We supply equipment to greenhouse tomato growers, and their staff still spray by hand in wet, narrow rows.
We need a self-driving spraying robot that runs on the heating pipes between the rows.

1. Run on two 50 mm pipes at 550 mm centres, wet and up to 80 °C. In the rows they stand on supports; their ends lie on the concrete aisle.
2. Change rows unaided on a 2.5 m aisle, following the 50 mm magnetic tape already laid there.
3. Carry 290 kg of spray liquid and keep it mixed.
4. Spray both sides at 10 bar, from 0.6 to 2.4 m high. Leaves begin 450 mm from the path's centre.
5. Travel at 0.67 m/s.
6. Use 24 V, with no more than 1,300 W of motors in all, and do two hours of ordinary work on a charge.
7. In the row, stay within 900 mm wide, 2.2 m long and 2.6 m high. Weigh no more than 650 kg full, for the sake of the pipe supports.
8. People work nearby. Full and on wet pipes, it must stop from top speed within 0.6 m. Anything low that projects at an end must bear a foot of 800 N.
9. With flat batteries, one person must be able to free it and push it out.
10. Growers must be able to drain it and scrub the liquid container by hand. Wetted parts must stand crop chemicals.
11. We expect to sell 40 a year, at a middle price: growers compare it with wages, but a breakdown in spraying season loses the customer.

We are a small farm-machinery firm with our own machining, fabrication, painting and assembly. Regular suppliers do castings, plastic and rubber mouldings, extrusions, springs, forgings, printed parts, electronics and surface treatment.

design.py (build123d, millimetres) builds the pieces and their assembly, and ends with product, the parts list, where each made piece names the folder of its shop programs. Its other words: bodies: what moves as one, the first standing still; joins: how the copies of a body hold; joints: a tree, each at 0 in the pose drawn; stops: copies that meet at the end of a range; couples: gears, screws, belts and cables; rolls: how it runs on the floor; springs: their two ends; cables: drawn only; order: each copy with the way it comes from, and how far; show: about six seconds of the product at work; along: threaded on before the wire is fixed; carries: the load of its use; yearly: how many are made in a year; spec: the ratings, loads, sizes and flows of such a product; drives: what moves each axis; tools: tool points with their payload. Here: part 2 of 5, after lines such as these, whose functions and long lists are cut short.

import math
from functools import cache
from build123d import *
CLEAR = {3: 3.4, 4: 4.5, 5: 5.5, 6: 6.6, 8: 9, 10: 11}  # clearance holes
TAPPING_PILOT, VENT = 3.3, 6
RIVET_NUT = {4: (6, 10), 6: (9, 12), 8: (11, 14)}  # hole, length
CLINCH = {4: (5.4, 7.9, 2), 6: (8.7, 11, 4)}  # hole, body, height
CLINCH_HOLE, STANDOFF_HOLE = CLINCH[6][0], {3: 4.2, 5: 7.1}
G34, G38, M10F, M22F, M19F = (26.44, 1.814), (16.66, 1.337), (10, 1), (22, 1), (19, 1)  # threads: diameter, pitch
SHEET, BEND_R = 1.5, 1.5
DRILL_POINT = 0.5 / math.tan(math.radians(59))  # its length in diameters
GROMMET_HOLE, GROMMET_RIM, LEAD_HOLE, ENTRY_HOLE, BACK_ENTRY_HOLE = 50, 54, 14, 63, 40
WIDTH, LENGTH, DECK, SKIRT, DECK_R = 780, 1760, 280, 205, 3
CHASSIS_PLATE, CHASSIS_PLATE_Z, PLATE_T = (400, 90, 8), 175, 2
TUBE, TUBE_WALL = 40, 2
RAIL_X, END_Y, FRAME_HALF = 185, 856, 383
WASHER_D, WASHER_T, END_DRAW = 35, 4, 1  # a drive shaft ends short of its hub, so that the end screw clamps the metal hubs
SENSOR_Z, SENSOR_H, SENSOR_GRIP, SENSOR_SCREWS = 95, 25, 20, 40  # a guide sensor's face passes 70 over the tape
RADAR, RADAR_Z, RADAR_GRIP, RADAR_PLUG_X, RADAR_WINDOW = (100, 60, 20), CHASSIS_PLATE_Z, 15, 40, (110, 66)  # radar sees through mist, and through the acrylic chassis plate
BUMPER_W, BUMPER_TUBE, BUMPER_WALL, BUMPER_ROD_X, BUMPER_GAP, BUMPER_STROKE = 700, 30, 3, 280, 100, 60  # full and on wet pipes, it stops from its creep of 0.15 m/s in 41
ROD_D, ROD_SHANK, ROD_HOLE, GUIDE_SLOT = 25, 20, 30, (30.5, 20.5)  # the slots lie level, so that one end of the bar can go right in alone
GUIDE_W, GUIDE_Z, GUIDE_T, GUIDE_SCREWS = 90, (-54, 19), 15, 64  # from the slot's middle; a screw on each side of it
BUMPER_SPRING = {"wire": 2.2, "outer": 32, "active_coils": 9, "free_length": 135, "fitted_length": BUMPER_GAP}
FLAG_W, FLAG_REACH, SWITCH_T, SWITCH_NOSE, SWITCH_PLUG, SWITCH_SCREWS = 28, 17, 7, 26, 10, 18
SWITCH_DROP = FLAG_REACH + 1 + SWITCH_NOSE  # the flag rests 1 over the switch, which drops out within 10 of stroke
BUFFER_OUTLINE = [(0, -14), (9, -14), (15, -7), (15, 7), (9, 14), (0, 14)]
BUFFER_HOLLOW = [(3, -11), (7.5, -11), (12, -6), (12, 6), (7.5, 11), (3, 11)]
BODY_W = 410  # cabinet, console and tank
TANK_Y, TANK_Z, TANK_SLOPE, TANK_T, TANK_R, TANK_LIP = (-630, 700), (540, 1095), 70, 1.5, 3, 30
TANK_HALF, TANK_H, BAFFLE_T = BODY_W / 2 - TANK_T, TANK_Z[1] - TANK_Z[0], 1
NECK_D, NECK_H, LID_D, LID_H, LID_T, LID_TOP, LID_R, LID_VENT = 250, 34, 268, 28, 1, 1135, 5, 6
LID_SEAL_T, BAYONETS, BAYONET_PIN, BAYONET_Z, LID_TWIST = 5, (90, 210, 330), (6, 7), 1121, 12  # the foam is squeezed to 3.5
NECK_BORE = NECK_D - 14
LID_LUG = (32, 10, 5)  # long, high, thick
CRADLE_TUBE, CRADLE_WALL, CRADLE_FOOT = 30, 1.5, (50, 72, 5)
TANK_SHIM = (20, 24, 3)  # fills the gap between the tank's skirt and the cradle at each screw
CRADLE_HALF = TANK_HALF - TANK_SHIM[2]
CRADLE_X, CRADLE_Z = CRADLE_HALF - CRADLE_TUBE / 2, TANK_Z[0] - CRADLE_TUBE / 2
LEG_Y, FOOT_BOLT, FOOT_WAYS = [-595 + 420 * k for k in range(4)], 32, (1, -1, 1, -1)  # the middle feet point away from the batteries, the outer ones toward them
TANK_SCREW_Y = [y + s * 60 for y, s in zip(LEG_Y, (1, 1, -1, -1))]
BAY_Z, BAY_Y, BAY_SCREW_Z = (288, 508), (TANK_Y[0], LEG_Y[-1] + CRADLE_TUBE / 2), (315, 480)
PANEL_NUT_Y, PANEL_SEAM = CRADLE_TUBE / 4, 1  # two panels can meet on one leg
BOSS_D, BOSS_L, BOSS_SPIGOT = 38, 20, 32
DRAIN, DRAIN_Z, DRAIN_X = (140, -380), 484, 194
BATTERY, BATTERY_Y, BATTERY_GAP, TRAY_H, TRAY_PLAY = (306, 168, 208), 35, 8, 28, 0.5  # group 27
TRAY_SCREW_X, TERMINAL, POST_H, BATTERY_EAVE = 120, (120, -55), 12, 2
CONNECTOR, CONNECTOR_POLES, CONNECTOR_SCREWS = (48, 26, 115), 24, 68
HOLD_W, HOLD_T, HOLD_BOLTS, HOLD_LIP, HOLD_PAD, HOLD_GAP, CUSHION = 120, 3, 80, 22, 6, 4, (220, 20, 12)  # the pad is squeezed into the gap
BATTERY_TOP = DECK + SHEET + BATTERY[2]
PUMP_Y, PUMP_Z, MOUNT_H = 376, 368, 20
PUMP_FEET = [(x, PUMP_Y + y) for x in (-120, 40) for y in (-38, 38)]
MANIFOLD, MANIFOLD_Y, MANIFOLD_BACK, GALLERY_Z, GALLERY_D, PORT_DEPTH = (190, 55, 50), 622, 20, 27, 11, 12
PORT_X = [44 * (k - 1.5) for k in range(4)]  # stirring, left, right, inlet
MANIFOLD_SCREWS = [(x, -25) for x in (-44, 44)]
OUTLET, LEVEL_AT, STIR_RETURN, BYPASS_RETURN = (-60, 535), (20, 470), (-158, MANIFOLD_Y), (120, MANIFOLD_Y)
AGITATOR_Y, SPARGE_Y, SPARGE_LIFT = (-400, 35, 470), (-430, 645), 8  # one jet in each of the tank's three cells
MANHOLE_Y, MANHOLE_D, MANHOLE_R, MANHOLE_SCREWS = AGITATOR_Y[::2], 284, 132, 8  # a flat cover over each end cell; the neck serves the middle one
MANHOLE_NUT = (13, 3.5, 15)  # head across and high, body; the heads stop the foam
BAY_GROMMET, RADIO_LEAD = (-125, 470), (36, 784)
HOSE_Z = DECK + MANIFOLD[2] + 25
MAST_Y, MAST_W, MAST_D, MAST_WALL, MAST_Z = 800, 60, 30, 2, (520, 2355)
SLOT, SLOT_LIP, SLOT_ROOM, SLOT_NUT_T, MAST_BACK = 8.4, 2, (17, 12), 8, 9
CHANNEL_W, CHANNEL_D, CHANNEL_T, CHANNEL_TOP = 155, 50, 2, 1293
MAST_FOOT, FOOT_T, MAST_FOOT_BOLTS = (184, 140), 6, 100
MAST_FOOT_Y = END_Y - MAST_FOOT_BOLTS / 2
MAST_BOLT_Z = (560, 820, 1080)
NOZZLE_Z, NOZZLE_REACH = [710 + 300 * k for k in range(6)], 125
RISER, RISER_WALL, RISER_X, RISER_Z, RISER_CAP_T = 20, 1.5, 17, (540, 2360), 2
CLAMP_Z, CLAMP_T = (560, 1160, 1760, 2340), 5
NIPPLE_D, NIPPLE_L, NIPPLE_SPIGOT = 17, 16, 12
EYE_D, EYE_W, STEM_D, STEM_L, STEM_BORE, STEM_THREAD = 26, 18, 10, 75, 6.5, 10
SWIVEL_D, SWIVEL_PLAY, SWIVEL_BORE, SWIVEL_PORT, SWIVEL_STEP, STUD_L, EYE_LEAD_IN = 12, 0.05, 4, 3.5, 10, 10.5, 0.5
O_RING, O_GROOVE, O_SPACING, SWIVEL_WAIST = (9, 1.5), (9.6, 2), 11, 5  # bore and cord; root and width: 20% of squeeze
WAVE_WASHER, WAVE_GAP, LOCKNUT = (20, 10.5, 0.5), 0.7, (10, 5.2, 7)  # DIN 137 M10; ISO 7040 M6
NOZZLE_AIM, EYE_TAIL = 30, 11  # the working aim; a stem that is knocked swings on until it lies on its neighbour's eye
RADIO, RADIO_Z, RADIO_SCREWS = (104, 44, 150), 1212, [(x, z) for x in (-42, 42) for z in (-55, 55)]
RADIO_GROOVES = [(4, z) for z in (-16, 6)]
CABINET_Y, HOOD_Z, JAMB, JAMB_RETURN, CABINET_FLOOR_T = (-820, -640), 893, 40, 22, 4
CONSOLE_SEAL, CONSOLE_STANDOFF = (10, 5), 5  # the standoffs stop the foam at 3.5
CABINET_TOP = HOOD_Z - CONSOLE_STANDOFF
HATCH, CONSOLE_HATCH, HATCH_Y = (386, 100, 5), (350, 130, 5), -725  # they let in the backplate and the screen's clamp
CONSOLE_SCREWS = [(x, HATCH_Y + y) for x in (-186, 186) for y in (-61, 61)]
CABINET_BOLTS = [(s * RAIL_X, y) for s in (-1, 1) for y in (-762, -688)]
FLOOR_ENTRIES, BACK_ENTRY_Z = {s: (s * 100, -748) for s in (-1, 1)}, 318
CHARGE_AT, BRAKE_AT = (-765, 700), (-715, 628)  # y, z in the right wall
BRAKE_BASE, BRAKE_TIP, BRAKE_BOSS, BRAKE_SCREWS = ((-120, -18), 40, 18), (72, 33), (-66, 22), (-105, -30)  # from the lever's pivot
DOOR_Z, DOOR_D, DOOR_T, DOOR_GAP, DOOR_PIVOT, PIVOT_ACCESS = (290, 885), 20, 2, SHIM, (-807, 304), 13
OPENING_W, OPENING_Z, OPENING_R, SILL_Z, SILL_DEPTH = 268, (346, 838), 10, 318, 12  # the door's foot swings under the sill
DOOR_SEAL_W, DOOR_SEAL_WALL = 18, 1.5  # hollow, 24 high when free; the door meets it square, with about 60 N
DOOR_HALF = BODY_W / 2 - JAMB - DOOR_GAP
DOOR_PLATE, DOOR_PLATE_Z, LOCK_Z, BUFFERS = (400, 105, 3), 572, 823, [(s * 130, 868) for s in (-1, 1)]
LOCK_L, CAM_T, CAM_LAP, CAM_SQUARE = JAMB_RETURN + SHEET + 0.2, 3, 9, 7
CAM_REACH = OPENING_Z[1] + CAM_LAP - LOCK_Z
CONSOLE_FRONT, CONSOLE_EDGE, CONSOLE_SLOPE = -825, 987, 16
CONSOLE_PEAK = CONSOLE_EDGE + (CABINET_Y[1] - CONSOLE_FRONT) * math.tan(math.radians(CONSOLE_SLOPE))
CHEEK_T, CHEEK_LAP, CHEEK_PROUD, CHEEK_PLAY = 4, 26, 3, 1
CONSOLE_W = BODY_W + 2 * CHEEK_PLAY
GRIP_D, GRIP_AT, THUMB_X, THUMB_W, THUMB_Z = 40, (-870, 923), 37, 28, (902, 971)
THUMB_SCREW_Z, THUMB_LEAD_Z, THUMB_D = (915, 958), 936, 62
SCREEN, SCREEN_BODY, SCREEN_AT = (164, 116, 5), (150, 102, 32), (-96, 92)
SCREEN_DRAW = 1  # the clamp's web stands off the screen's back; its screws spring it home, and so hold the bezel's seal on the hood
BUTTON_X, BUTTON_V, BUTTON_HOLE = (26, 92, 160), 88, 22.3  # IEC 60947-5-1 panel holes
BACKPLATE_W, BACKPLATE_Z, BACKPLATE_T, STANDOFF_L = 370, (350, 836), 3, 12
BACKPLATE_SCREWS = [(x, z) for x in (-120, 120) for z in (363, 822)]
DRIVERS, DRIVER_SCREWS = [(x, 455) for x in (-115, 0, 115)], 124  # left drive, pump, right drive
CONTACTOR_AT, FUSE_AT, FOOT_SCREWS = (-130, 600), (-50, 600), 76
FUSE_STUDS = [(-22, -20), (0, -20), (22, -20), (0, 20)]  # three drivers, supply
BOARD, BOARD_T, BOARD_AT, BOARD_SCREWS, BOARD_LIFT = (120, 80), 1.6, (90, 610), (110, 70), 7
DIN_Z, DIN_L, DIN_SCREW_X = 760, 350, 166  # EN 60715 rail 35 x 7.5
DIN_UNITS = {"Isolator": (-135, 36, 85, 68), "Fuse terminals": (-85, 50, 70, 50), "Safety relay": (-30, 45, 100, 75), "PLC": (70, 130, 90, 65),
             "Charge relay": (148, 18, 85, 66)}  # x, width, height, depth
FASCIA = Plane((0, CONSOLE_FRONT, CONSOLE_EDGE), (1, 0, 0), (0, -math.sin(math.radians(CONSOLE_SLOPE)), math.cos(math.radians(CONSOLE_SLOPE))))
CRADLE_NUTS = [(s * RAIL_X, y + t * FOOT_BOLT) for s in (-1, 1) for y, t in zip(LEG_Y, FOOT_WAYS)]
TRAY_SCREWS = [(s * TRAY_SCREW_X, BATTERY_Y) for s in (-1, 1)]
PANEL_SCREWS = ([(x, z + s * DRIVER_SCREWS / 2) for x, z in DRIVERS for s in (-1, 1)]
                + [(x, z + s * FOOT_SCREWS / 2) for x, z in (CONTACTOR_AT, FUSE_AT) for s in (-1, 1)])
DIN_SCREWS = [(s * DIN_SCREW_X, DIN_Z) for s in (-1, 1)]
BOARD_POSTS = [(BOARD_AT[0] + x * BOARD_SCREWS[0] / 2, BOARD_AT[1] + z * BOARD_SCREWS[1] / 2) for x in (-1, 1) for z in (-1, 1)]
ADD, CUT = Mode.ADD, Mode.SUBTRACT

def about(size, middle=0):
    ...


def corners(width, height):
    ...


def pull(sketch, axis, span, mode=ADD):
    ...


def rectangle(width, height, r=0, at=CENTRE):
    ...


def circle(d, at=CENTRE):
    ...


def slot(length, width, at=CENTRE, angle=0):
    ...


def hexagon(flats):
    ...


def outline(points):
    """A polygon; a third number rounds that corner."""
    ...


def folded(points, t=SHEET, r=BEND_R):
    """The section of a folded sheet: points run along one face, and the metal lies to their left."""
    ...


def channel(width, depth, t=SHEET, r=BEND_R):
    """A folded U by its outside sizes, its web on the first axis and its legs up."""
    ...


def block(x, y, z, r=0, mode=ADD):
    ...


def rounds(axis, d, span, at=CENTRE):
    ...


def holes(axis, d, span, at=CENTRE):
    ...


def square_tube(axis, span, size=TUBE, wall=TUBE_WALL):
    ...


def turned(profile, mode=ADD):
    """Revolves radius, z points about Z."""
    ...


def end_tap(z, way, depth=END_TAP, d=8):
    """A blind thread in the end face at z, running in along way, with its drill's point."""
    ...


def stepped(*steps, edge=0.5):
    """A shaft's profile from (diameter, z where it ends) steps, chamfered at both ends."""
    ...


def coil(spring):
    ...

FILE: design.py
def make_radar():
    with BuildPart() as part:
        pull(rectangle(*RADAR[:2], 6), "Z", (0, RADAR[2]))
        holes("Z", CLEAR[5], (0, RADAR[2]), [(x, 0) for x in about(SENSOR_SCREWS)])
        holes("Z", 9.5, (RADAR_GRIP, RADAR[2]), [(x, 0) for x in about(SENSOR_SCREWS)])
        rounds("Z", 12, (-10, 0), [(RADAR_PLUG_X, 0)])  # M12 plug
    return part.part


def floor_sensor(length):
    block(about(length), about(36), (-SENSOR_H, 0), 3)
    holes("Z", CLEAR[5], (-SENSOR_H, 0), [(x, 0) for x in about(SENSOR_SCREWS)])
    holes("Z", 9.5, (-SENSOR_H, -SENSOR_GRIP), [(x, 0) for x in about(SENSOR_SCREWS)])
    rounds("Y", 12, (-28, -18), [(0, -SENSOR_H / 2)])  # M12 plug


def make_guide_sensor():
    with BuildPart() as part:
        floor_sensor(180)
    return part.part


def make_rail_sensor():
    with BuildPart() as part:
        floor_sensor(60)
    return part.part


# ---------------------------------------------------------------- bumper
def make_bumper_bar():
    half, rods = BUMPER_TUBE / 2, [(s * BUMPER_ROD_X, 0) for s in (-1, 1)]
    with BuildPart() as part:
        square_tube("X", about(BUMPER_W), BUMPER_TUBE, BUMPER_WALL)
        holes("Y", CLEAR[8], (-half, 0), rods)
        holes("Y", 16, (0, half), rods)  # lets the screw and its key in
    return part.part


def make_bumper_strip():
    with BuildPart() as part:
        pull(outline(BUFFER_OUTLINE), "X", about(BUMPER_W))
        pull(outline(BUFFER_HOLLOW), "X", about(BUMPER_W), CUT)
    return part.part


ROD_L = BUMPER_GAP + TUBE + 2 * GUIDE_T
BUMPER_ROD = stepped((ROD_D, BUMPER_GAP - BUMPER_STROKE), (ROD_SHANK, ROD_L))


def make_bumper_rod():
    with BuildPart() as part:
        turned(BUMPER_ROD)
        end_tap(0, 1)
        end_tap(ROD_L, -1)
    return part.part


def make_bumper_guide():
    """The deep part under its slot bears a foot on the bar; on an inner guide it carries the switch."""
    with BuildPart() as part:
        block(about(GUIDE_W), GUIDE_Z, (0, GUIDE_T), 3)
        pull(slot(*GUIDE_SLOT), "Z", (0, GUIDE_T), CUT)
        holes("Z", CLEAR[8], (0, GUIDE_T), [(x, 0) for x in about(GUIDE_SCREWS)])
        holes("Z", TAPPING_PILOT, (0, GUIDE_T), [(x, -SWITCH_DROP) for x in about(SWITCH_SCREWS)])
    return part.part


def make_bumper_flag():
    with BuildPart() as part:
        block(about(FLAG_W), (-FLAG_REACH, FLAG_W / 2), (0, WASHER_T), 4)
        holes("Z", CLEAR[8], (0, WASHER_T))
    return part.part


def make_bumper_spring():
    with BuildPart() as part:
        coil(BUMPER_SPRING)
    return part.part


def make_bumper_switch():
    with BuildPart() as part:
        block((-SWITCH_NOSE, 16), about(30), (0, SWITCH_T), 2)  # it senses at its long end
        holes("Z", CLEAR[4], (0, SWITCH_T), [(0, y) for y in about(SWITCH_SCREWS)])
        rounds("Z", 8, (SWITCH_T, 2 * SWITCH_T), [(SWITCH_PLUG, 0)])  # M8 plug
    return part.part


# ---------------------------------------------------------------- cradle, bay and tank
def make_cradle_rail():
    half, middle = CRADLE_TUBE / 2, (LEG_Y[0] + LEG_Y[-1]) / 2
    with BuildPart() as part:
        square_tube("Y", about(LEG_Y[-1] - LEG_Y[0] + CRADLE_TUBE), CRADLE_TUBE, CRADLE_WALL)
        holes("X", RIVET_NUT[6][0], (0, half), [(y - middle, 0) for y in TANK_SCREW_Y])
        holes("Z", 15, (-half, half), [(0, y - middle) for x, y in CRADLE_NUTS if x > 0])  # a straight driver brings the feet's screws through
    return part.part


def make_cradle_cross_tube():
    with BuildPart() as part:
        square_tube("X", about(2 * CRADLE_X - CRADLE_TUBE), CRADLE_TUBE, CRADLE_WALL)
        holes("Z", VENT, (-CRADLE_TUBE / 2, 0))
    return part.part


LEG_Z = DECK + CRADLE_FOOT[2]


def make_cradle_leg():  # drilled on three faces, so that it takes a side or an end panel
    with BuildPart() as part:
        square_tube("Z", (0, TANK_Z[0] - CRADLE_TUBE - LEG_Z), CRADLE_TUBE, CRADLE_WALL)
        holes("X", RIVET_NUT[4][0], (0, CRADLE_TUBE / 2), [(s * PANEL_NUT_Y, z - LEG_Z) for s in (-1, 1) for z in BAY_SCREW_Z])
        holes("Y", TAPPING_PILOT, about(CRADLE_TUBE), [(0, z + 12 - LEG_Z) for z in BAY_SCREW_Z])
    return part.part


def make_cradle_foot():
    width, length, t = CRADLE_FOOT
    with BuildPart() as part:
        block(about(width), (-24, length - 24), (0, t), 4)
        holes("Z", CLEAR[8], (0, t), [(0, FOOT_BOLT)])
    return part.part


LEFT_PANEL_Y = [y + PANEL_NUT_Y for y in LEG_Y]  # where their screws are
RIGHT_PANEL_Y, DRAIN_PANEL_Y = LEFT_PANEL_Y[1:], [LEFT_PANEL_Y[0], LEG_Y[1] - PANEL_NUT_Y]


def bay_panel(span, screws):
    pull(rectangle(span[1] - span[0], BAY_Z[1] - BAY_Z[0], 3, [(sum(span) / 2, sum(BAY_Z) / 2 - DECK)]), "X", (0, SHEET))
    holes("X", CLEAR[4], (0, SHEET), [(y, z - DECK) for y in screws for z in BAY_SCREW_Z])


def vents(*middles):  # air for batteries and pump
    pull(slot(90, 6, [(y + 22 * k, 110) for y in middles for k in range(-4, 5)], 90), "X", (0, SHEET), CUT)


def make_left_panel():  # covers the batteries and their plugs
    with BuildPart() as part:
        bay_panel(BAY_Y, LEFT_PANEL_Y)
        vents(BATTERY_Y)
        pull(rectangle(170, 160, 25, [(OUTLET[1] + 10, 118)]), "X", (0, SHEET), CUT)  # a hand reaches the shut-off valve and the strainer
    return part.part


def make_right_panel():  # covers pump and filter, and comes off with the drain valve in place
    with BuildPart() as part:
        bay_panel((LEG_Y[1] + PANEL_SEAM / 2, BAY_Y[1]), RIGHT_PANEL_Y)
        vents(BATTERY_Y, PUMP_Y + 60)
    return part.part


def make_drain_panel():
    with BuildPart() as part:
        bay_panel((BAY_Y[0], LEG_Y[1] - PANEL_SEAM / 2), DRAIN_PANEL_Y)
        pull(slot(86, 46, [(DRAIN[1], DRAIN_Z + 20 - DECK)], 90), "X", (0, SHEET), CUT)
    return part.part


def make_rear_panel():
    low, top = BAY_Z[0] + 6 - DECK, TANK_Z[0] - 2 - DECK
    with BuildPart() as part:
        pull(rectangle(2 * CRADLE_HALF - 2, top - low, 3, [(0, (low + top) / 2)]), "Y", (0, SHEET))
        holes("Y", CLEAR[4], (0, SHEET), [(s * CRADLE_X, z + 12 - DECK) for s in (-1, 1) for z in BAY_SCREW_Z])
        pull(rectangle(100, 2 * (HOSE_Z + 18 - DECK - low), 18, [(0, low)]), "Y", (0, SHEET), CUT)  # it lifts off over the hoses
        pull(rectangle(84, 116, 12, [(s * 131, low) for s in (-1, 1)]), "Y", (0, SHEET), CUT)  # gauge and regulator
    return part.part


def make_tank_floor():
    (front, rear), wall = TANK_Y, TANK_H - TANK_LIP
    with BuildPart() as part:
        pull(folded([(front, wall - TANK_SLOPE), (front, 0), (rear, 0), (rear, wall)], TANK_T, TANK_R), "X", about(2 * TANK_HALF))
        holes("Z", BOSS_SPIGOT + 0.3, (0, TANK_T), [OUTLET, LEVEL_AT, BYPASS_RETURN, DRAIN])
        holes("Z", NIPPLE_D + 0.3, (0, TANK_T), [STIR_RETURN])
    return part.part


MANHOLE_SPOTS = [(p.position.X, p.position.Y) for p in PolarLocations(MANHOLE_R, MANHOLE_SCREWS, 180 / MANHOLE_SCREWS).local_locations]


def make_tank_roof():
    front, rear = TANK_Y
    with BuildPart() as part:
        pull(folded([(rear, -TANK_LIP), (rear, 0), (front + TANK_SLOPE, 0), (front, -TANK_SLOPE), (front, -TANK_SLOPE - TANK_LIP)], TANK_T, TANK_R), "X", about(2 * TANK_HALF))
        holes("Z", NECK_BORE, (-TANK_T, 0), [(0, y) for y in (0, *MANHOLE_Y)])
        holes("Z", RIVET_NUT[6][0], (-TANK_T, 0), [(u, y + v) for y in MANHOLE_Y for u, v in MANHOLE_SPOTS])
    return part.part


def make_hatch_cover():  # with it off, an arm reaches the jet below and scrubs the cell
    with BuildPart() as part:
        rounds("Z", MANHOLE_D, (0, TANK_T))
        holes("Z", CLEAR[6], (0, TANK_T), MANHOLE_SPOTS)
    return part.part


def make_hatch_nut():
    head, high, length = MANHOLE_NUT
    with BuildPart() as part:
        rounds("Z", head, (0, high))
        rounds("Z", RIVET_NUT[6][0], (-length, 0))
        holes("Z", 6, (3 - length, high))
    return part.part


def make_tank_side():
    (front, rear), r = TANK_Y, TANK_R + TANK_T
    with BuildPart() as part:
        pull(outline([(front, -CRADLE_TUBE, 3), (rear, -CRADLE_TUBE, 3), (rear, TANK_H, r), (front + TANK_SLOPE, TANK_H, r), (front, TANK_H - TANK_SLOPE, r)]), "X", (0, TANK_T))
        holes("X", CLEAR[6], (0, TANK_T), [(y, -CRADLE_TUBE / 2) for y in TANK_SCREW_Y])
    return part.part


def make_tank_baffle():
    half, top, notch, x, z = TANK_HALF, TANK_H - 90, 50, STIR_RETURN[0] + RISER / 2 + 1, SPARGE_LIFT + RISER  # one notch holds the sparge pipe down
    with BuildPart() as part:
        pull(outline([(x, 0), (half - notch, 0), (half, notch), (half, top), (-half, top), (-half, notch), (notch - z - half, z), (x, z)]), "Y", about(BAFFLE_T))
        holes("Y", 120, about(BAFFLE_T), [(x, z) for x in (-95, 95) for z in (140, 330)])
    return part.part


def make_sparge_pipe():
    with BuildPart() as part:
        square_tube("Y", SPARGE_Y, RISER, RISER_WALL)
        holes("X", NIPPLE_SPIGOT + 0.2, (0, RISER / 2), [(y, 0) for y in AGITATOR_Y])
        holes("Z", NIPPLE_SPIGOT + 0.2, (-RISER / 2, 0), [(0, STIR_RETURN[1])])
    return part.part


def make_tank_shim():
    width, high, t = TANK_SHIM
    with BuildPart() as part:
        pull(rectangle(high, width, 2), "Z", (0, t))
        pull(slot(high + 7, 7, [(high / 2, 0)]), "Z", (0, t), CUT)
    return part.part


def make_tank_neck():
    with BuildPart() as part:
        rounds("Z", NECK_D, (0, NECK_H))
        holes("Z", NECK_D - 2 * TANK_T, (0, NECK_H))
    return part.part


def make_tank_lid():  # the hole in its middle lets the tank breathe
    with BuildPart() as part:
        revolve(Plane.XZ * folded([(LID_VENT / 2, 0), (LID_D / 2 - LID_T, 0), (LID_D / 2 - LID_T, LID_H - LID_T)][::-1], LID_T, LID_R), Axis.Z)
    return part.part


def make_lid_seal():
    with BuildPart() as part:
        rounds("Z", NECK_D - 2, (0, LID_SEAL_T))
        holes("Z", NECK_BORE, (0, LID_SEAL_T))
    return part.part


def make_neck_rim():  # the seal's seat
    with BuildPart() as part:
        rounds("Z", NECK_D, (0, TANK_T))
        holes("Z", NECK_BORE, (0, TANK_T))
    return part.part


def make_neck_pin():
    with BuildPart() as part:
        rounds("Z", BAYONET_PIN[0], (0, BAYONET_PIN[1]))
    return part.part


def make_lid_lug():  # a ramp, a flat and a stop, drawn about the pin that it hooks under
    (length, high, t), r = LID_LUG, BAYONET_PIN[0] / 2
    with BuildPart() as part:
        pull(outline([(-length / 2, -r - high), (length / 2, -r - high), (length / 2, r), (r, r), (r, -r), (-r - 2, -r), (-length / 2, -r - 2.5)]), "Z", (0, t))
    return part.part


TANK_BOSS = [(G34[0] / 2, 0), (BOSS_D / 2 - 1, 0), (BOSS_D / 2, 1), (BOSS_D / 2, BOSS_L), (BOSS_SPIGOT / 2, BOSS_L), (BOSS_SPIGOT / 2, BOSS_L + TANK_T), (G34[0] / 2, BOSS_L + TANK_T)]


def make_tank_boss():  # G3/4 socket
    with BuildPart() as part:
        turned(TANK_BOSS)
    return part.part


def make_battery_tray():  # open at both sides, so that the batteries slide out under the cradle
    length = 2 * BATTERY[1] + BATTERY_GAP + 2 * (TRAY_PLAY + SHEET - BATTERY_EAVE)
    with BuildPart() as part:
        pull(channel(length, TRAY_H), "X", about(BATTERY[0] - 2 * BATTERY_EAVE))
        holes("Z", CLEAR[6], (0, SHEET), [(x, 0) for x, y in TRAY_SCREWS])
    return part.part


HOLD_X, HOLD_H = BATTERY[0] / 2 + TRAY_PLAY, BATTERY_TOP + HOLD_GAP - DECK


def make_battery_clamp():
    with BuildPart() as part:
        pull(folded([(HOLD_X - HOLD_LIP, HOLD_H), (HOLD_X, HOLD_H), (HOLD_X, 0), (RAIL_X + 15, 0)], HOLD_T, HOLD_T), "Y", about(HOLD_W))
        pull(slot(CLEAR[8] + 4, CLEAR[8], [(RAIL_X, y) for y in about(HOLD_BOLTS)]), "Z", (0, HOLD_T), CUT)  # set against the batteries
    return part.part


@cache
def make_foam_tape(length, width, thick):
    with BuildPart() as part:
        block(about(length), about(width), (0, thick))
    return part.part


POST_FUSE_L, POST_COVER_L, POST_COVER_H = 42, 28, 14


@cache
def make_post_clamp(length):
    """An insulated clamp that covers the post; its lead leaves along -y."""
    with BuildPart() as part:
        rounds("Z", 30, (0, POST_COVER_H))
        block(about(22), (-length, 0), (0, POST_COVER_H), 2)
        holes("Z", 20, (0, POST_H))
    return part.part


def make_battery_socket():
    width, depth, high = CONNECTOR
    with BuildPart() as part:
        block(about(CONNECTOR_SCREWS + 14), about(depth), (0, 3), 3)
        block(about(width), about(depth), (3, high / 2), 3)
        holes("Z", CLEAR[6], (0, 3), [(x, 0) for x in about(CONNECTOR_SCREWS)])
    return part.part


def make_battery_plug():
    width, depth, high = CONNECTOR
    with BuildPart() as part:
        block(about(width), about(depth - 4), (high / 2, high), 3)
        block(about(width + 8), about(depth), (high - 8, high), 3)  # grip
    return part.part


def make_battery():
    length, width, high = BATTERY
    with BuildPart() as part:
        block(about(length - 2 * BATTERY_EAVE), about(width - 2 * BATTERY_EAVE), (0, high - 25), 6)
        chamfer(part.edges().group_by(Axis.Z)[0], 2)
        block(about(length), about(width), (high - 25, high), 8)
        rounds("Z", 20, (high, high + POST_H), [(s * TERMINAL[0], TERMINAL[1]) for s in (-1, 1)])
    return part.part


# ---------------------------------------------------------------- liquid circuit
PORT_CORE, PORT_DRILLED = 15.25, PORT_DEPTH + 3


def pipe_port(depth):
    """G3/8, drilled to this depth, with its drill's point."""
    with BuildPart() as port:
        turned([(0, 0), (G38[0] / 2, 0), (G38[0] / 2, -PORT_DEPTH), (PORT_CORE / 2, -PORT_DEPTH), (PORT_CORE / 2, -depth), (0, -depth - DRILL_POINT * PORT_CORE)])
    return port.part


def make_manifold():
    length, width, high = MANIFOLD
    top_port, front_port, end_port = pipe_port(high - GALLERY_Z), pipe_port(width - MANIFOLD_BACK), pipe_port(PORT_DRILLED)
    with BuildPart() as part:
        block(about(length), (MANIFOLD_BACK - width, MANIFOLD_BACK), (0, high))
        holes("X", GALLERY_D, about(length), [(0, GALLERY_Z)])
        with Locations(*[(x, 0, high) for x in PORT_X]):
            add(top_port, mode=CUT)
        with Locations(*[Pos(s * length / 2, 0, GALLERY_Z) * Rot(0, s * 90, 0) for s in (-1, 1)]):
            add(end_port, mode=CUT)
        with Locations(Pos(0, MANIFOLD_BACK - width, GALLERY_Z) * Rot(90, 0, 0)):
            add(front_port, mode=CUT)
        holes("Z", CLEAR[6], (0, high), MANIFOLD_SCREWS)
    return part.part


def nipple(thread, length=10, flats=22):
    """A male pipe thread below z = 0, under its hexagon."""
    rounds("Z", thread[0], (-length, 0))
    pull(hexagon(flats), "Z", (0, 8))


PUMP_HEAD_X, PUMP_INLET_Z, PUMP_BASE = 115, 395, DECK + MOUNT_H


def make_pump():
    z = PUMP_Z - PUMP_BASE
    with BuildPart() as part:
        block((-140, 60), about(104), (0, 6), 6)
        block((-100, 20), about(44), (6, 30))
        rounds("X", 100, (-155, 70), [(0, z)])
        pull(rectangle(110, 110, 22, [(0, z)]), "X", (70, 150))
        rounds("X", 60, (150, 160), [(0, z)])
        rounds("Y", 19, (50, 80), [(PUMP_HEAD_X, PUMP_INLET_Z - PUMP_BASE)])
        rounds("Z", 12, (z + 50, z + 72), [(PUMP_HEAD_X, 0)])
        block((-150, -100), (30, 58), (z - 18, z + 18), 3)  # plug
        holes("Z", 6, (0, 6), [(x, y - PUMP_Y) for x, y in PUMP_FEET])
    return part.part


def make_pump_mount():
    with BuildPart() as part:
        rounds("Z", 25, (0, MOUNT_H))
        rounds("Z", 6, (MOUNT_H, MOUNT_H + 8))
        holes("Z", 6, (0, 11))
    return part.part


VALVE_L, VALVE_STEM, VALVE_BORE = 58, 28, 15


def make_ball_valve():
    with BuildPart() as part:
        nipple(G34, 14, 32)
        rounds("Z", 36, (8, VALVE_L - 12))
        pull(hexagon(32), "Z", (VALVE_L - 12, VALVE_L))
        rounds("Y", 28, (-32, 0), [(0, VALVE_STEM)])
        holes("Z", VALVE_BORE, (-14, VALVE_L))
        holes("Z", G34[0], (VALVE_L - 14, VALVE_L))
        holes("Y", 24, (-26, 12), [(0, VALVE_STEM)])
        holes("Y", 14, (-32, -26), [(0, VALVE_STEM)])
    return part.part


def make_valve_lever():
    """Its plug stands open; it turns about Y."""
    with BuildPart() as part:
        rounds("Y", 23.9, (-25.9, 12))
        rounds("Y", 13.9, (-38, -25.9))
        holes("Z", VALVE_BORE, about(24))
        pull(slot(98, 16, [(0, 41)], 90), "Y", (-44, -38))
    return part.part


def make_drain_elbow():
    drop, reach = TANK_Z[0] - BOSS_L - DRAIN_Z, DRAIN_X - DRAIN[0]
    with BuildPart() as part:
        nipple(G34, 14, 32)
        rounds("Z", 32, (8, drop + 16))
        rounds("X", 34, (0, reach), [(0, drop)])
        holes("Z", 19, (-14, drop + 10))
        holes("X", 19, (0, reach), [(0, drop)])
        holes("X", G34[0], (reach - 14, reach), [(0, drop)])
    return part.part


STRAINER_Z = TANK_Z[0] - BOSS_L - VALVE_L


def make_strainer():
    with BuildPart() as part:
        nipple(G34, 14, 32)
        turned([(0, 8), (18, 8), (18, 40), (28, 44), (28, 80), (31, 80), (31, 90), (25, 90), (23, 120, 8), (0, 120)])
        rounds("X", 19, (0, 60), [(0, STRAINER_Z - PUMP_INLET_Z)])
    return part.part


def make_pressure_filter():
    with BuildPart() as part:
        nipple(G38)
        turned([(0, 8), (17, 8), (17, 52), (20, 52), (20, 70), (12, 76), (6, 76), (6, 96), (0, 96)])
    return part.part


VALVE_BODY, VALVE_PORT_Z, VALVE_TAIL_L, CHECK_TAIL_L, SENDER_L = 32, HOSE_Z - DECK - MANIFOLD[2], 26, 54, 58


def make_solenoid_valve():
    with BuildPart() as part:
        nipple(G38)
        block(about(VALVE_BODY), about(VALVE_BODY), (8, 40), 3)
        holes("Y", G38[0], (VALVE_BODY / 2 - 11, VALVE_BODY / 2), [(0, VALVE_PORT_Z)])
        rounds("Z", 32, (40, 78))
        block(about(22), about(22), (78, 100), 3)  # EN 175301 plug
    return part.part


def make_regulator():
    with BuildPart() as part:
        nipple(G38)
        rounds("Z", 38, (8, 54))
        rounds("X", 10, (0, 42), [(0, BYPASS_RETURN[0] - MANIFOLD[0] / 2)])
        rounds("Y", 18, (-42, 0), [(0, 36)])
        rounds("Y", 36, (-56, -42), [(0, 36)])  # knob
    return part.part


def make_gauge():
    with BuildPart() as part:
        nipple(G38)
        rounds("Z", 12, (8, 16))
        rounds("Y", 50, (-10, 18), [(0, 38)])
        holes("Y", 44, (16, 18), [(0, 38)])
    return part.part


def make_valve_tail():
    with BuildPart() as part:
        nipple(G38, 10, 19)
        rounds("Z", 10, (8, VALVE_TAIL_L))
        holes("Z", 7, (-10, VALVE_TAIL_L))
    return part.part


@cache
def make_check_tail(thread, length, flats):
    """A hose tail with a check valve, drawn shut, so that the tank can't drain through it."""
    with BuildPart() as part:
        nipple(thread, length, flats)
        rounds("Z", flats, (8, 30))
        rounds("Z", 10, (30, CHECK_TAIL_L))
        holes("Z", 6.5, (-length, 14))
        holes("Z", 6.5, (22, CHECK_TAIL_L))
    return part.part


def make_agitator():
    with BuildPart() as part:
        nipple(M10F, 10, 14)
        turned([(0, 8), (7, 8), (12, 16), (12, 28), (7, 38), (10, 66), (8.5, 66), (4, 38), (4, 22), (0, 22)])
        holes("Y", 10, about(24), [(0, 22)])  # the jet draws the tank's liquid in here
        holes("Z", 6, (-10, 12))
        holes("Z", 1.2, (12, 22))
    return part.part


@cache
def make_sender(thread, length, flats):
    with BuildPart() as part:
        nipple(thread, length, flats)
        rounds("Z", 22, (8, SENDER_L - 12))
        rounds("Z", 12, (SENDER_L - 12, SENDER_L))  # M12 plug
    return part.part


def make_riser_tail():
    with BuildPart() as part:
        nipple(M10F, 10, 14)
        rounds("Z", 10, (8, 30))
        holes("Z", 6.5, (-10, 30))
    return part.part


# ---------------------------------------------------------------- mast
CHANNEL_Z = DECK + FOOT_T


def make_mast_foot():
    with BuildPart() as part:
        pull(rectangle(*MAST_FOOT, 8), "Z", (0, FOOT_T))
        holes("Z", CLEAR[8], (0, FOOT_T), corners(MAST_FOOT_BOLTS, MAST_FOOT_BOLTS))
        holes("Z", LEAD_HOLE + 8, (0, FOOT_T), [(RADIO_LEAD[0], RADIO_LEAD[1] - MAST_FOOT_Y)])
    return part.part


def make_mast_post():
    half, web = CHANNEL_W / 2, (-CHANNEL_T, 0)
    with BuildPart() as part:
        pull(folded([(half, -CHANNEL_D), (half, 0), (-half, 0), (-half, -CHANNEL_D)], CHANNEL_T, CHANNEL_T), "Z", (0, CHANNEL_TOP - CHANNEL_Z))
        holes("Y", CLEAR[8], web, [(0, z - CHANNEL_Z) for z in MAST_BOLT_Z])
        holes("Y", CLEAR[4], web, [(x, RADIO_Z + z - CHANNEL_Z) for x, z in RADIO_SCREWS])
        pull(slot(84, 44, [(0, HOSE_Z + 4 - CHANNEL_Z)]), "Y", web, CUT)  # hoses
    return part.part


MAST_OUTLINE = [(s * x, y) for s in (1, -1) for x, y in [(SLOT_ROOM[0] / 2, SLOT_ROOM[1]), (SLOT_ROOM[0] / 2, SLOT_LIP), (SLOT / 2, SLOT_LIP), (SLOT / 2, 0),
                                                        (MAST_W / 2 - 1, 0), (MAST_W / 2, 1), (MAST_W / 2, MAST_D - 1), (MAST_W / 2 - 1, MAST_D)][::s]]
MAST_VOIDS = [[(x0, y0), (x1, y0), (x1, y1), (x0, y1)] for x0, x1, y0, y1 in [
    *[(s * (SLOT_ROOM[0] / 2 + MAST_WALL), s * (MAST_W / 2 - MAST_WALL), MAST_WALL, MAST_D - MAST_WALL) for s in (-1, 1)],
    (*about(SLOT_ROOM[0]), SLOT_ROOM[1] + MAST_WALL, MAST_D - MAST_BACK)]]


def make_mast():
    span = (0, MAST_Z[1] - MAST_Z[0])
    with BuildPart() as part:
        pull(outline(MAST_OUTLINE), "Z", span)
        for void in MAST_VOIDS:
            pull(outline(void), "Z", span, CUT)
        holes("Y", 6, (MAST_D - MAST_BACK, MAST_D), [(0, z - MAST_Z[0]) for z in CLAMP_Z])
    return part.part


def make_slot_nut():
    with BuildPart() as part:
        block(about(16), about(22), (0, SLOT_NUT_T), 1)
        holes("Z", 8, (0, SLOT_NUT_T))
    return part.part


def make_riser():
    with BuildPart() as part:
        square_tube("Z", (0, RISER_Z[1] - RISER_Z[0]), RISER, RISER_WALL)
        holes("Y", NIPPLE_SPIGOT + 0.2, (0, RISER / 2), [(0, z - RISER_Z[0]) for z in NOZZLE_Z])
    return part.part


def make_riser_cap():
    with BuildPart() as part:
        pull(rectangle(RISER, RISER, 2 * RISER_WALL), "Z", (0, RISER_CAP_T))
    return part.part


def make_riser_foot():
    with BuildPart() as part:
        pull(rectangle(RISER, RISER, 2 * RISER_WALL), "Z", (0, RISER_CAP_T))
        holes("Z", NIPPLE_SPIGOT + 0.2, (0, RISER_CAP_T))
    return part.part


NIPPLE_TAP = 13
RISER_BOSS = [(4.5, -RISER_WALL), (NIPPLE_SPIGOT / 2, -RISER_WALL), (NIPPLE_SPIGOT / 2, 0), (NIPPLE_D / 2, 0), (NIPPLE_D / 2, NIPPLE_L - 0.4), (NIPPLE_D / 2 - 0.4, NIPPLE_L),
              (M10F[0] / 2, NIPPLE_L), (M10F[0] / 2, NIPPLE_L - NIPPLE_TAP), (4.5, NIPPLE_L - NIPPLE_TAP)]


def make_riser_boss():  # M10 x 1 socket
    with BuildPart() as part:
        turned(RISER_BOSS)
    return part.part


def make_riser_clamp():
    with BuildPart() as part:
        pull(rectangle(2 * RISER_X + RISER / 2, 25, 4), "Z", (0, CLAMP_T))
        holes("Z", CLEAR[6], (0, CLAMP_T))
    return part.part


STEM_NECK = (13, 41)  # diameter, where it ends

NOZZLE_STEM = [(0, -EYE_TAIL), (EYE_D / 2 - 1.5, -EYE_TAIL), (EYE_D / 2, 1.5 - EYE_TAIL), (EYE_D / 2, EYE_TAIL - 1), (STEM_NECK[0] / 2, EYE_TAIL + 2),
               (STEM_NECK[0] / 2, STEM_NECK[1]), (STEM_D / 2, STEM_NECK[1] + 2), (STEM_D / 2, STEM_L - 0.8), (STEM_D / 2 - 0.8, STEM_L), (0, STEM_L)]


def make_nozzle_stem():
    with BuildPart() as part:
        turned(NOZZLE_STEM)
        for s in (-1, 1):
            block(about(EYE_D), about(EYE_D, s * (EYE_W + EYE_D) / 2), (-EYE_D, EYE_D), mode=CUT)
        with Locations(*[Rot(s * 90, 0, 0) * Pos(0, 0, EYE_W / 2) for s in (-1, 1)]):
            CounterSinkHole(SWIVEL_D / 2, SWIVEL_D / 2 + EYE_LEAD_IN, EYE_W / 2, 90)
        holes("Z", STEM_BORE, (0, STEM_L))
    return part.part


EYE_Z, STUD_Z, JOURNAL_R = NIPPLE_L + EYE_W / 2, NIPPLE_L + EYE_W + WAVE_GAP, (SWIVEL_D - SWIVEL_PLAY) / 2
SWIVEL_GROOVES = [about(O_GROOVE[1], EYE_Z - O_SPACING / 2), about(SWIVEL_WAIST, EYE_Z), about(O_GROOVE[1], EYE_Z + O_SPACING / 2)]
SWIVEL_SPINDLE = [(0, -RISER_WALL), (NIPPLE_SPIGOT / 2, -RISER_WALL), (NIPPLE_SPIGOT / 2, 0), (NIPPLE_D / 2, 0), (NIPPLE_D / 2, NIPPLE_L), (JOURNAL_R, NIPPLE_L),
                  (JOURNAL_R, NIPPLE_L + EYE_W - 1), (SWIVEL_STEP / 2, NIPPLE_L + EYE_W - 0.4), (SWIVEL_STEP / 2, STUD_Z), (3, STUD_Z), (3, STUD_Z + STUD_L - 0.7),
                  (2.3, STUD_Z + STUD_L), (0, STUD_Z + STUD_L)]
SWIVEL_DRILLED = EYE_Z + SWIVEL_WAIST / 2


def make_swivel_spindle():  # the waist between its O-rings feeds the stem at any angle
    r, root = SWIVEL_BORE / 2, O_GROOVE[0] / 2
    with BuildPart() as part:
        turned(SWIVEL_SPINDLE)
        for low, top in SWIVEL_GROOVES:
            turned([(root, low), (SWIVEL_D, low), (SWIVEL_D, top), (root, top)], CUT)
        turned([(0, -RISER_WALL), (r, -RISER_WALL), (r, SWIVEL_DRILLED), (0, SWIVEL_DRILLED + DRILL_POINT * SWIVEL_BORE)], CUT)
        holes("X", SWIVEL_PORT, about(SWIVEL_D), [(0, EYE_Z)])
    return part.part


def make_o_ring():  # drawn as it lies in its groove before the eye squeezes it
    with BuildPart() as part:
        Torus((O_GROOVE[0] + O_RING[1]) / 2, O_RING[1] / 2)
    return part.part


def make_locknut():
    flats, high, top = LOCKNUT
    with BuildPart() as part:
        pull(hexagon(flats), "Z", (0, high))
        turned([(0, high), (flats / 2 - 0.3, high), (flats / 2 - 1, top), (0, top)])
        holes("Z", 6, (0, top))
    return part.part


CAP_L = NOZZLE_REACH - RISER_X - STEM_L


def make_nozzle_cap():
    with BuildPart() as part:
        turned([(5, -STEM_THREAD), (7, -STEM_THREAD), (9, 4), (13, 11), (13, CAP_L - 9), (9, CAP_L), (4, CAP_L), (4, CAP_L - 1), (5, CAP_L - 1), (5, CAP_L - 6), (3, CAP_L - 6), (3, 0), (5, 0)])
        with Locations((0, 0, CAP_L / 2 + 1)), PolarLocations(13, 12):
            Box(2, 2.4, CAP_L - 14, mode=CUT)
    return part.part


def make_nozzle_tip():
    with BuildPart() as part:
        turned([(2.5, CAP_L - 6), (5, CAP_L - 6), (5, CAP_L - 1), (2.5, CAP_L - 1), (0.6, CAP_L - 2), (0.6, CAP_L - 3)])
    return part.part


def make_radio():
    width, depth, high = RADIO
    with BuildPart() as part:
        pull(rectangle(width, high, 8), "Z", (0, depth))
        fillet(part.edges().group_by(Axis.Z)[-1], 5)
        pull(rectangle(width + 2, high + 2, 9) - rectangle(width - 2, high - 2, 7), "Z", (27, 28), CUT)  # the lid's seam
        pull(slot(40, 3, RADIO_GROOVES), "Z", (depth - 1.5, depth), CUT)
        rounds("Y", 14, (-high / 2 - 12, -high / 2), [(RADIO_LEAD[0], MAST_Y - CHANNEL_T - RADIO_LEAD[1])])  # plug
        holes("Z", 4, (0, 9), RADIO_SCREWS)
    return part.part


def make_radio_buzzer():
    with BuildPart() as part:
        block((-50, -20), (-62, -6), (RADIO[1], RADIO[1] + 18), 5)
    return part.part


# ---------------------------------------------------------------- cabinet, door and console
def make_cabinet():
    (front, back), half, jamb = CABINET_Y, BODY_W / 2, BODY_W / 2 - JAMB
    depth, wall, right, pivot = front - back, (-SHEET, 0), (half - SHEET, half), [(DOOR_PIVOT[0] - back, DOOR_PIVOT[1] - DECK)]
    side = [(jamb, depth + JAMB_RETURN), (jamb, depth), (half, depth), (half, 0)]
    with BuildPart() as part:
        pull(folded(side + [(-x, y) for x, y in side[::-1]]), "Z", (0, CABINET_TOP - DECK))
        holes("Y", STANDOFF_HOLE[5], wall, [(x, z - DECK) for x, z in BACKPLATE_SCREWS])
        holes("Y", BACK_ENTRY_HOLE, wall, [(0, BACK_ENTRY_Z - DECK)])
        holes("X", M19F[0] + 0.3, right, [(CHARGE_AT[0] - back, CHARGE_AT[1] - DECK)])
        holes("X", BRAKE_BOSS[1] + 0.3, right, [(BRAKE_AT[0] - back, BRAKE_AT[1] + BRAKE_BOSS[0] - DECK)])
        holes("X", CLEAR[5], right, [(BRAKE_AT[0] - back, BRAKE_AT[1] + z - DECK) for z in BRAKE_SCREWS])
        holes("X", 6.3, about(2 * (jamb + SHEET)), pivot)
        for span in (right, (-half, SHEET - half)):
            holes("X", PIVOT_ACCESS, span, pivot)  # lets the door's pivot screw into the jamb, which lies outside the seal
    return part.part


FRAME_Y = CABINET_Y[0] + JAMB_RETURN


def make_cabinet_floor():  # thick, since it takes the push on the grips to the bolts
    back, span = CABINET_Y[1], (0, CABINET_FLOOR_T)
    with BuildPart() as part:
        block(about(BODY_W - 2 * SHEET), (FRAME_Y + SILL_DEPTH - 2 - back, -SHEET), span, 2)
        holes("Z", CLEAR[8], span, [(x, y - back) for x, y in CABINET_BOLTS])
        holes("Z", ENTRY_HOLE, span, [(x, y - back) for x, y in FLOOR_ENTRIES.values()])
    return part.part


def opening(rim=0):
    """The door frame's opening, or a line that far outside it."""
    return rectangle(OPENING_W + 2 * rim, OPENING_Z[1] - OPENING_Z[0] + 2 * rim, OPENING_R + rim, [(0, sum(OPENING_Z) / 2 - DECK)])


def make_door_frame():  # the face that the door shuts against
    sill = SILL_Z - DECK
    with BuildPart() as part:
        pull(folded([(0, CABINET_TOP - DECK), (0, sill), (SILL_DEPTH, sill), (SILL_DEPTH, CABINET_FLOOR_T)]), "X", about(BODY_W - 2 * SHEET))
        pull(opening(), "Y", (0, SHEET), CUT)
    return part.part


def make_door_seal():  # drawn as squeezed
    width, wall, high = DOOR_SEAL_W, DOOR_SEAL_WALL, JAMB_RETURN - DOOR_T + 0.3
    with BuildPart() as hollow:
        pull(opening(width - wall) - opening(wall), "Y", (wall, high - wall))
        fillet(hollow.edges().group_by(Axis.Y)[-1], 7 - wall)
    with BuildPart() as part:
        pull(opening(width) - opening(), "Y", (0, high))
        fillet(part.edges().group_by(Axis.Y)[-1], 7)
        add(hollow.part, mode=CUT)
    return part.part


def hatch_plate(x, y, hatch, screw_hole):
    block(x, y, (0, SHEET), 2)
    pull(rectangle(*hatch, [(0, HATCH_Y)]), "Z", (0, SHEET), CUT)
    holes("Z", screw_hole, (0, SHEET), CONSOLE_SCREWS)


def make_cabinet_header():
    with BuildPart() as part:
        hatch_plate(about(BODY_W), CABINET_Y, HATCH, CLEAR[5])
    return part.part


def make_console_floor():
    with BuildPart() as part:
        hatch_plate(about(CONSOLE_W), (CONSOLE_FRONT + SHEET, CABINET_Y[1] - SHEET), CONSOLE_HATCH, STANDOFF_HOLE[5])
    return part.part


def make_console_seal():
    (width, t), depth = CONSOLE_SEAL, CABINET_Y[1] - CABINET_Y[0] - 6
    with BuildPart() as part:
        pull(rectangle(HATCH[0] + 2 * width, depth) - rectangle(HATCH[0], depth - 2 * width), "Z", (0, t))
    return part.part


def make_brake_base():
    (low, top), width, high = BRAKE_BASE
    with BuildPart() as part:
        block((low, top), about(width), (0, high), 3)
        block((top, 12), about(24), (0, high - 2))
        block((top, 12), about(12.2), (0, high), mode=CUT)
        rounds("Y", 6, about(24), [(0, high / 2)])
        rounds("Z", BRAKE_BOSS[1], (-8, 0), [(BRAKE_BOSS[0], 0)])  # sealed; both wires and the switch's lead go in through it
        holes("Z", 5, (0, 11), [(x, 0) for x in BRAKE_SCREWS])
    return part.part


def make_brake_lever():
    pivot, tip = Vector(0, BRAKE_BASE[2] / 2), Vector(BRAKE_TIP)
    with BuildPart() as part:
        rounds("Y", 16, about(12), [pivot])
        pull(slot((tip - pivot).length + 7, 7, [(tip + pivot) / 2], (tip - pivot).get_angle(Vector(1, 0))), "Y", about(12))
        holes("Y", 6.1, about(12), [pivot])
    return part.part


def make_door():
    width, high, relief = 2 * DOOR_HALF, DOOR_Z[1] - DOOR_Z[0], 2 * (2 * DOOR_T + 1)
    middle, face = sum(DOOR_Z) / 2, (0, DOOR_T)
    with BuildPart() as part:
        pull(channel(width, DOOR_D, DOOR_T, DOOR_T), "Y", about(high - relief))
        pull(channel(high, DOOR_D, DOOR_T, DOOR_T), "X", about(width - relief))
        holes("Z", M19F[0] + 0.3, face, [(0, middle - LOCK_Z)])
        holes("Z", CLEAR[4], face, [(x, middle - z) for x, z in BUFFERS])
        holes("X", CLINCH_HOLE, about(width), [(middle - DOOR_PIVOT[1], DOOR_PIVOT[0] - CABINET_Y[0])])
    return part.part


def make_door_plate():
    with BuildPart() as part:
        pull(rectangle(*DOOR_PLATE), "Z", (0, PLATE_T))
    return part.part


def make_door_buffer():
    with BuildPart() as part:
        rounds("Z", 14, (0, JAMB_RETURN - DOOR_T))
        holes("Z", 4, (0, 9))
    return part.part


def make_lock():
    with BuildPart() as part:
        turned([(6.05, 3), (13, 3), (15, 0), (M19F[0] / 2, 0), (M19F[0] / 2, 0.5 - LOCK_L), (6.05, 0.5 - LOCK_L)])
    return part.part


def make_lock_knob():
    with BuildPart() as part:
        rounds("Z", 12, (-LOCK_L, 3))
        rounds("Z", 24, (3, 10))
        pull(slot(38, 8), "Z", (3, 20))
        block(about(CAM_SQUARE), about(CAM_SQUARE), (0.2 - LOCK_L - CAM_T, -LOCK_L))
        holes("Z", 4, (-LOCK_L - CAM_T, 8 - LOCK_L))
    return part.part


def make_lock_cam():  # its ramp draws the door onto the seal
    with BuildPart() as part:
        block(about(20), (-10, CAM_REACH), (0, CAM_T), 5)
        pull(outline([(CAM_REACH - 5, CAM_T), (CAM_REACH, CAM_T - 2), (CAM_REACH, CAM_T)]), "X", about(20), CUT)
        block(about(CAM_SQUARE + 0.2), about(CAM_SQUARE + 0.2), (0, CAM_T), mode=CUT)
    return part.part


def make_console_hood():
    back, origin = CABINET_Y[1], Pos(0, -CONSOLE_FRONT, -HOOD_Z)
    with BuildPart() as part:
        pull(folded([(back - CONSOLE_FRONT, 0), (back - CONSOLE_FRONT, CONSOLE_PEAK - HOOD_Z), (0, CONSOLE_EDGE - HOOD_Z), (0, 0)], r=3), "X", about(CONSOLE_W))
        extrude(origin * (FASCIA * rectangle(SCREEN_BODY[0] + 1, SCREEN_BODY[1] + 1, 2, [SCREEN_AT])), -SHEET, mode=CUT)
        extrude(origin * (FASCIA * circle(BUTTON_HOLE, [(x, BUTTON_V) for x in BUTTON_X])), -SHEET, mode=CUT)
        holes("Y", CLEAR[4], (0, SHEET), [(s * THUMB_X, z - HOOD_Z) for s in (-1, 1) for z in THUMB_SCREW_Z])
        holes("Y", 14, (0, SHEET), [(s * THUMB_X, THUMB_LEAD_Z - HOOD_Z) for s in (-1, 1)])
    return part.part


def make_console_cheek():
    back, low, nose = CABINET_Y[1], HOOD_Z - CHEEK_LAP, GRIP_AT[0] - GRIP_D / 2 - 6
    points = [(back, low, 4), (back, CONSOLE_PEAK + CHEEK_PROUD, 6), (CONSOLE_FRONT - CHEEK_PROUD, CONSOLE_EDGE + CHEEK_PROUD, 10),
              (nose, GRIP_AT[1] + 14, 24), (nose, GRIP_AT[1] - 22, 24), (CABINET_Y[0], low, 10)]
    with BuildPart() as part:
        pull(outline([(y - CONSOLE_FRONT, z - HOOD_Z, r) for y, z, r in points]), "X", (0, CHEEK_T))
    return part.part


GRIP_LUG_X = THUMB_X + THUMB_W / 2 + 1
GRIP_L = CONSOLE_W / 2 - GRIP_LUG_X - CHEEK_T


def make_grip_lug():  # carries and closes the grip's inner end
    reach = CONSOLE_FRONT - GRIP_AT[0]
    with BuildPart() as part:
        pull(rectangle(reach, GRIP_D, at=[(reach / 2, 0)]), "X", about(CHEEK_T))
        rounds("X", GRIP_D, about(CHEEK_T))
    return part.part


def make_grip():
    with BuildPart() as part:
        rounds("Z", GRIP_D, (0, GRIP_L))
        holes("Z", GRIP_D - 2 * SHEET, (0, GRIP_L))
    return part.part


def make_thumb_switch():
    low, top = (z - THUMB_LEAD_Z for z in THUMB_Z)
    with BuildPart() as part:
        pull(outline([(low, 0), (top, 0), (top, THUMB_D - 16, 3), (top - 20, THUMB_D, 3), (low, THUMB_D, 3)]), "X", about(THUMB_W))
        rounds("Z", 12, (-10, 0))  # plug
        holes("Z", 4, (0, 9), [(0, z - THUMB_LEAD_Z) for z in THUMB_SCREW_Z])
    return part.part


def make_thumb_rocker():
    low = THUMB_Z[0] - THUMB_LEAD_Z
    with BuildPart() as part:
        pull(outline([(low + 1, THUMB_D), (low + 47, THUMB_D), (low + 46, THUMB_D + 9, 2), (low + 24, THUMB_D + 5), (low + 2, THUMB_D + 9, 2)]), "X", about(THUMB_W - 1))
    return part.part


SCREEN_GLASS = (122, 86)


def make_screen():
    with BuildPart() as part:
        pull(rectangle(*SCREEN[:2], 4), "Z", (0, SCREEN[2]))
        pull(rectangle(*SCREEN_GLASS), "Z", (SCREEN[2] - 1.5, SCREEN[2]), CUT)
        pull(rectangle(*SCREEN_BODY[:2], 2), "Z", (-SCREEN_BODY[2], 0))
        block((30, 60), (-8, 8), (-SCREEN_BODY[2] - 8, -SCREEN_BODY[2]), 2)  # plug
        holes("Z", 4, (-SCREEN_BODY[2], 9 - SCREEN_BODY[2]), [(0, y) for y in about(60)])
    return part.part


def make_screen_glass():
    with BuildPart() as part:
        pull(rectangle(*SCREEN_GLASS), "Z", (SCREEN[2] - 1.5, SCREEN[2] - 0.3))
    return part.part


def make_screen_clamp():
    with BuildPart() as part:
        pull(channel(SCREEN_BODY[1] + 12, SCREEN_BODY[2] + SCREEN_DRAW), "X", about(40))
        holes("Z", CLEAR[4], (0, SHEET), [(0, y) for y in about(60)])
    return part.part


def operator(bezel):
    """A 22 mm panel operator: its bezel on z = 0, its threaded barrel below."""
    pull(bezel, "Z", (0, 8))
    rounds("Z", M22F[0], (-16, 0))
    holes("Z", 12.1, (-8, 8))


def make_start_button():
    with BuildPart() as part:
        operator(circle(30))
    return part.part


def make_start_cap():
    with BuildPart() as part:
        turned([(0, -4), (6, -4), (6, 11), (10, 11), (10, 18, 2), (0, 18)])
    return part.part


def make_power_switch():
    with BuildPart() as part:
        operator(rectangle(48, 48, 4))
    return part.part


def make_power_knob():
    with BuildPart() as part:
        turned([(0, -8), (6, -8), (6, 8), (20, 8), (19, 18, 4), (0, 20)])
        pull(outline([(-20, 8), (20, 8), (17, 29, 6), (-17, 29, 6)]), "X", about(10))
    return part.part


def make_stop_button():
    with BuildPart() as part:
        operator(circle(30))
    return part.part


def make_stop_mushroom():
    with BuildPart() as part:
        turned([(0, -4), (6, -4), (6, 12), (13, 12), (20, 17), (20, 24, 4), (0, 27)])
    return part.part


def make_contact_block():
    with BuildPart() as part:
        rounds("Z", 30, (0, 16))
        block(about(30), about(40), (16, 48), 2)
        holes("Z", M22F[0], (0, 16))
    return part.part


# ---------------------------------------------------------------- electrics
def make_backplate():
    span = (-BACKPLATE_T, 0)
    local = lambda spots: [(x, z - BACKPLATE_Z[0]) for x, z in spots]
    with BuildPart() as part:
        block(about(BACKPLATE_W), (0, BACKPLATE_Z[1] - BACKPLATE_Z[0]), span, 4)
        holes("Z", CLEAR[5], span, local(BACKPLATE_SCREWS))
        holes("Z", CLINCH[4][0], span, local(PANEL_SCREWS + DIN_SCREWS))
        holes("Z", STANDOFF_HOLE[3], span, local(BOARD_POSTS))
    return part.part


def make_output_board():
    with BuildPart() as part:
        pull(rectangle(*BOARD), "Z", (0, BOARD_T))
        holes("Z", 3.2, (0, BOARD_T), corners(*BOARD_SCREWS))
    return part.part


def footed(width, length, screws):
    block(about(width), about(length), (0, 3), 3)
    holes("Z", CLEAR[4], (0, 3), [(0, y) for y in about(screws)])


DRIVER_H = 46


def make_motor_driver():
    with BuildPart() as part:
        footed(100, 140, DRIVER_SCREWS)
        block(about(96), about(106), (3, DRIVER_H - 10), 3)
        for y in (-38, 38):
            block(about(80), about(16, y), (DRIVER_H - 10, DRIVER_H), 1)  # plugs: motor below, supply and control above
        pull(rectangle(4, 44, at=[(x, 0) for x in range(-40, 41, 10)]), "Z", (DRIVER_H - 18, DRIVER_H - 10), CUT)  # fins
    return part.part


def make_contactor():
    with BuildPart() as part:
        footed(46, 90, FOOT_SCREWS)
        rounds("Z", 54, (3, 52))
        rounds("Z", 14, (52, 62), [(0, y) for y in (-16, 16)])
    return part.part


def make_fuse_block():
    with BuildPart() as part:
        footed(70, 90, FOOT_SCREWS)
        block(about(66), about(62), (3, 30), 3)
        rounds("Z", 14, (30, 40), FUSE_STUDS)
    return part.part


def make_din_rail():
    with BuildPart() as part:
        pull(folded([(-17.5, 6.5), (-13.5, 6.5), (-13.5, 0), (13.5, 0), (13.5, 6.5), (17.5, 6.5)], 1, 0.5), "X", about(DIN_L))
        holes("Z", CLEAR[4], (0, 1), [(s * DIN_SCREW_X, 0) for s in (-1, 1)])
    return part.part


@cache
def make_din_unit(name):
    x, width, high, depth = DIN_UNITS[name]
    with BuildPart() as part:
        block(about(width), about(high), (4, depth - 12))
        block(about(width), about(45), (depth - 12, depth))
        block(about(width), about(35), (6.5, 7.5), mode=CUT)  # clips on the rail's lips
        block(about(width), about(31), (4, 6.5), mode=CUT)
    return part.part


def grommet(d, lip):
    rim, hole, bore = d / 2 + 2, d / 2, d / 2 - 3
    turned([(bore, -2), (hole + lip - 0.5, -2), (hole + lip, 0), (hole, 0), (hole, SHEET), (rim, SHEET), (rim, SHEET + 2), (bore, SHEET + 2)])


def make_grommet():
    with BuildPart() as part:
        grommet(GROMMET_HOLE, (GROMMET_RIM - GROMMET_HOLE) / 2)
    return part.part


def make_lead_grommet():
    with BuildPart() as part:
        grommet(LEAD_HOLE, 0.4)
    return part.part


def make_cable_entry(d, t, cables):
    """A membrane plate snapped into a wall t thick; it closes on each (diameter, x, y) of cables."""
    with BuildPart() as part:
        turned([(0, -3), (d / 2, -3), (d / 2 + 1.5, 0), (d / 2, 0), (d / 2, t), (d / 2 + 3, t), (d / 2 + 3, t + 2), (0, t + 2)])
        for size, *spot in cables:
            holes("Z", size, (-3, t + 2), [tuple(spot)])
    return part.part


def make_charge_socket():  # its contacts are sleeves, sunk out of touch
    with BuildPart() as part:
        turned([(0, -26), (7, -26), (7, -20), (M19F[0] / 2, -20), (M19F[0] / 2, 0), (13, 0), (13, 2), (10, 2), (10, 7), (0, 7)])
        with Locations((0, 0, 7)), PolarLocations(4.5, 3):
            Hole(1.6, 18)
    return part.part


def make_charge_cap():
    with BuildPart() as part:
        turned([(10, 2), (12, 2), (12, 9, 1.5), (0, 9), (0, 7), (10, 7)])
    return part.part


@cache
def make_tube_plug(size, wall):
    with BuildPart() as part:
        pull(rectangle(size - 1, size - 1, 2 * wall), "Z", (0, 2))
        pull(rectangle(size - 2 * wall, size - 2 * wall, wall), "Z", (-10, 0))
        pull(rectangle(size - 2 * wall - 4, size - 2 * wall - 4, wall), "Z", (-10, 0), CUT)
    return part.part
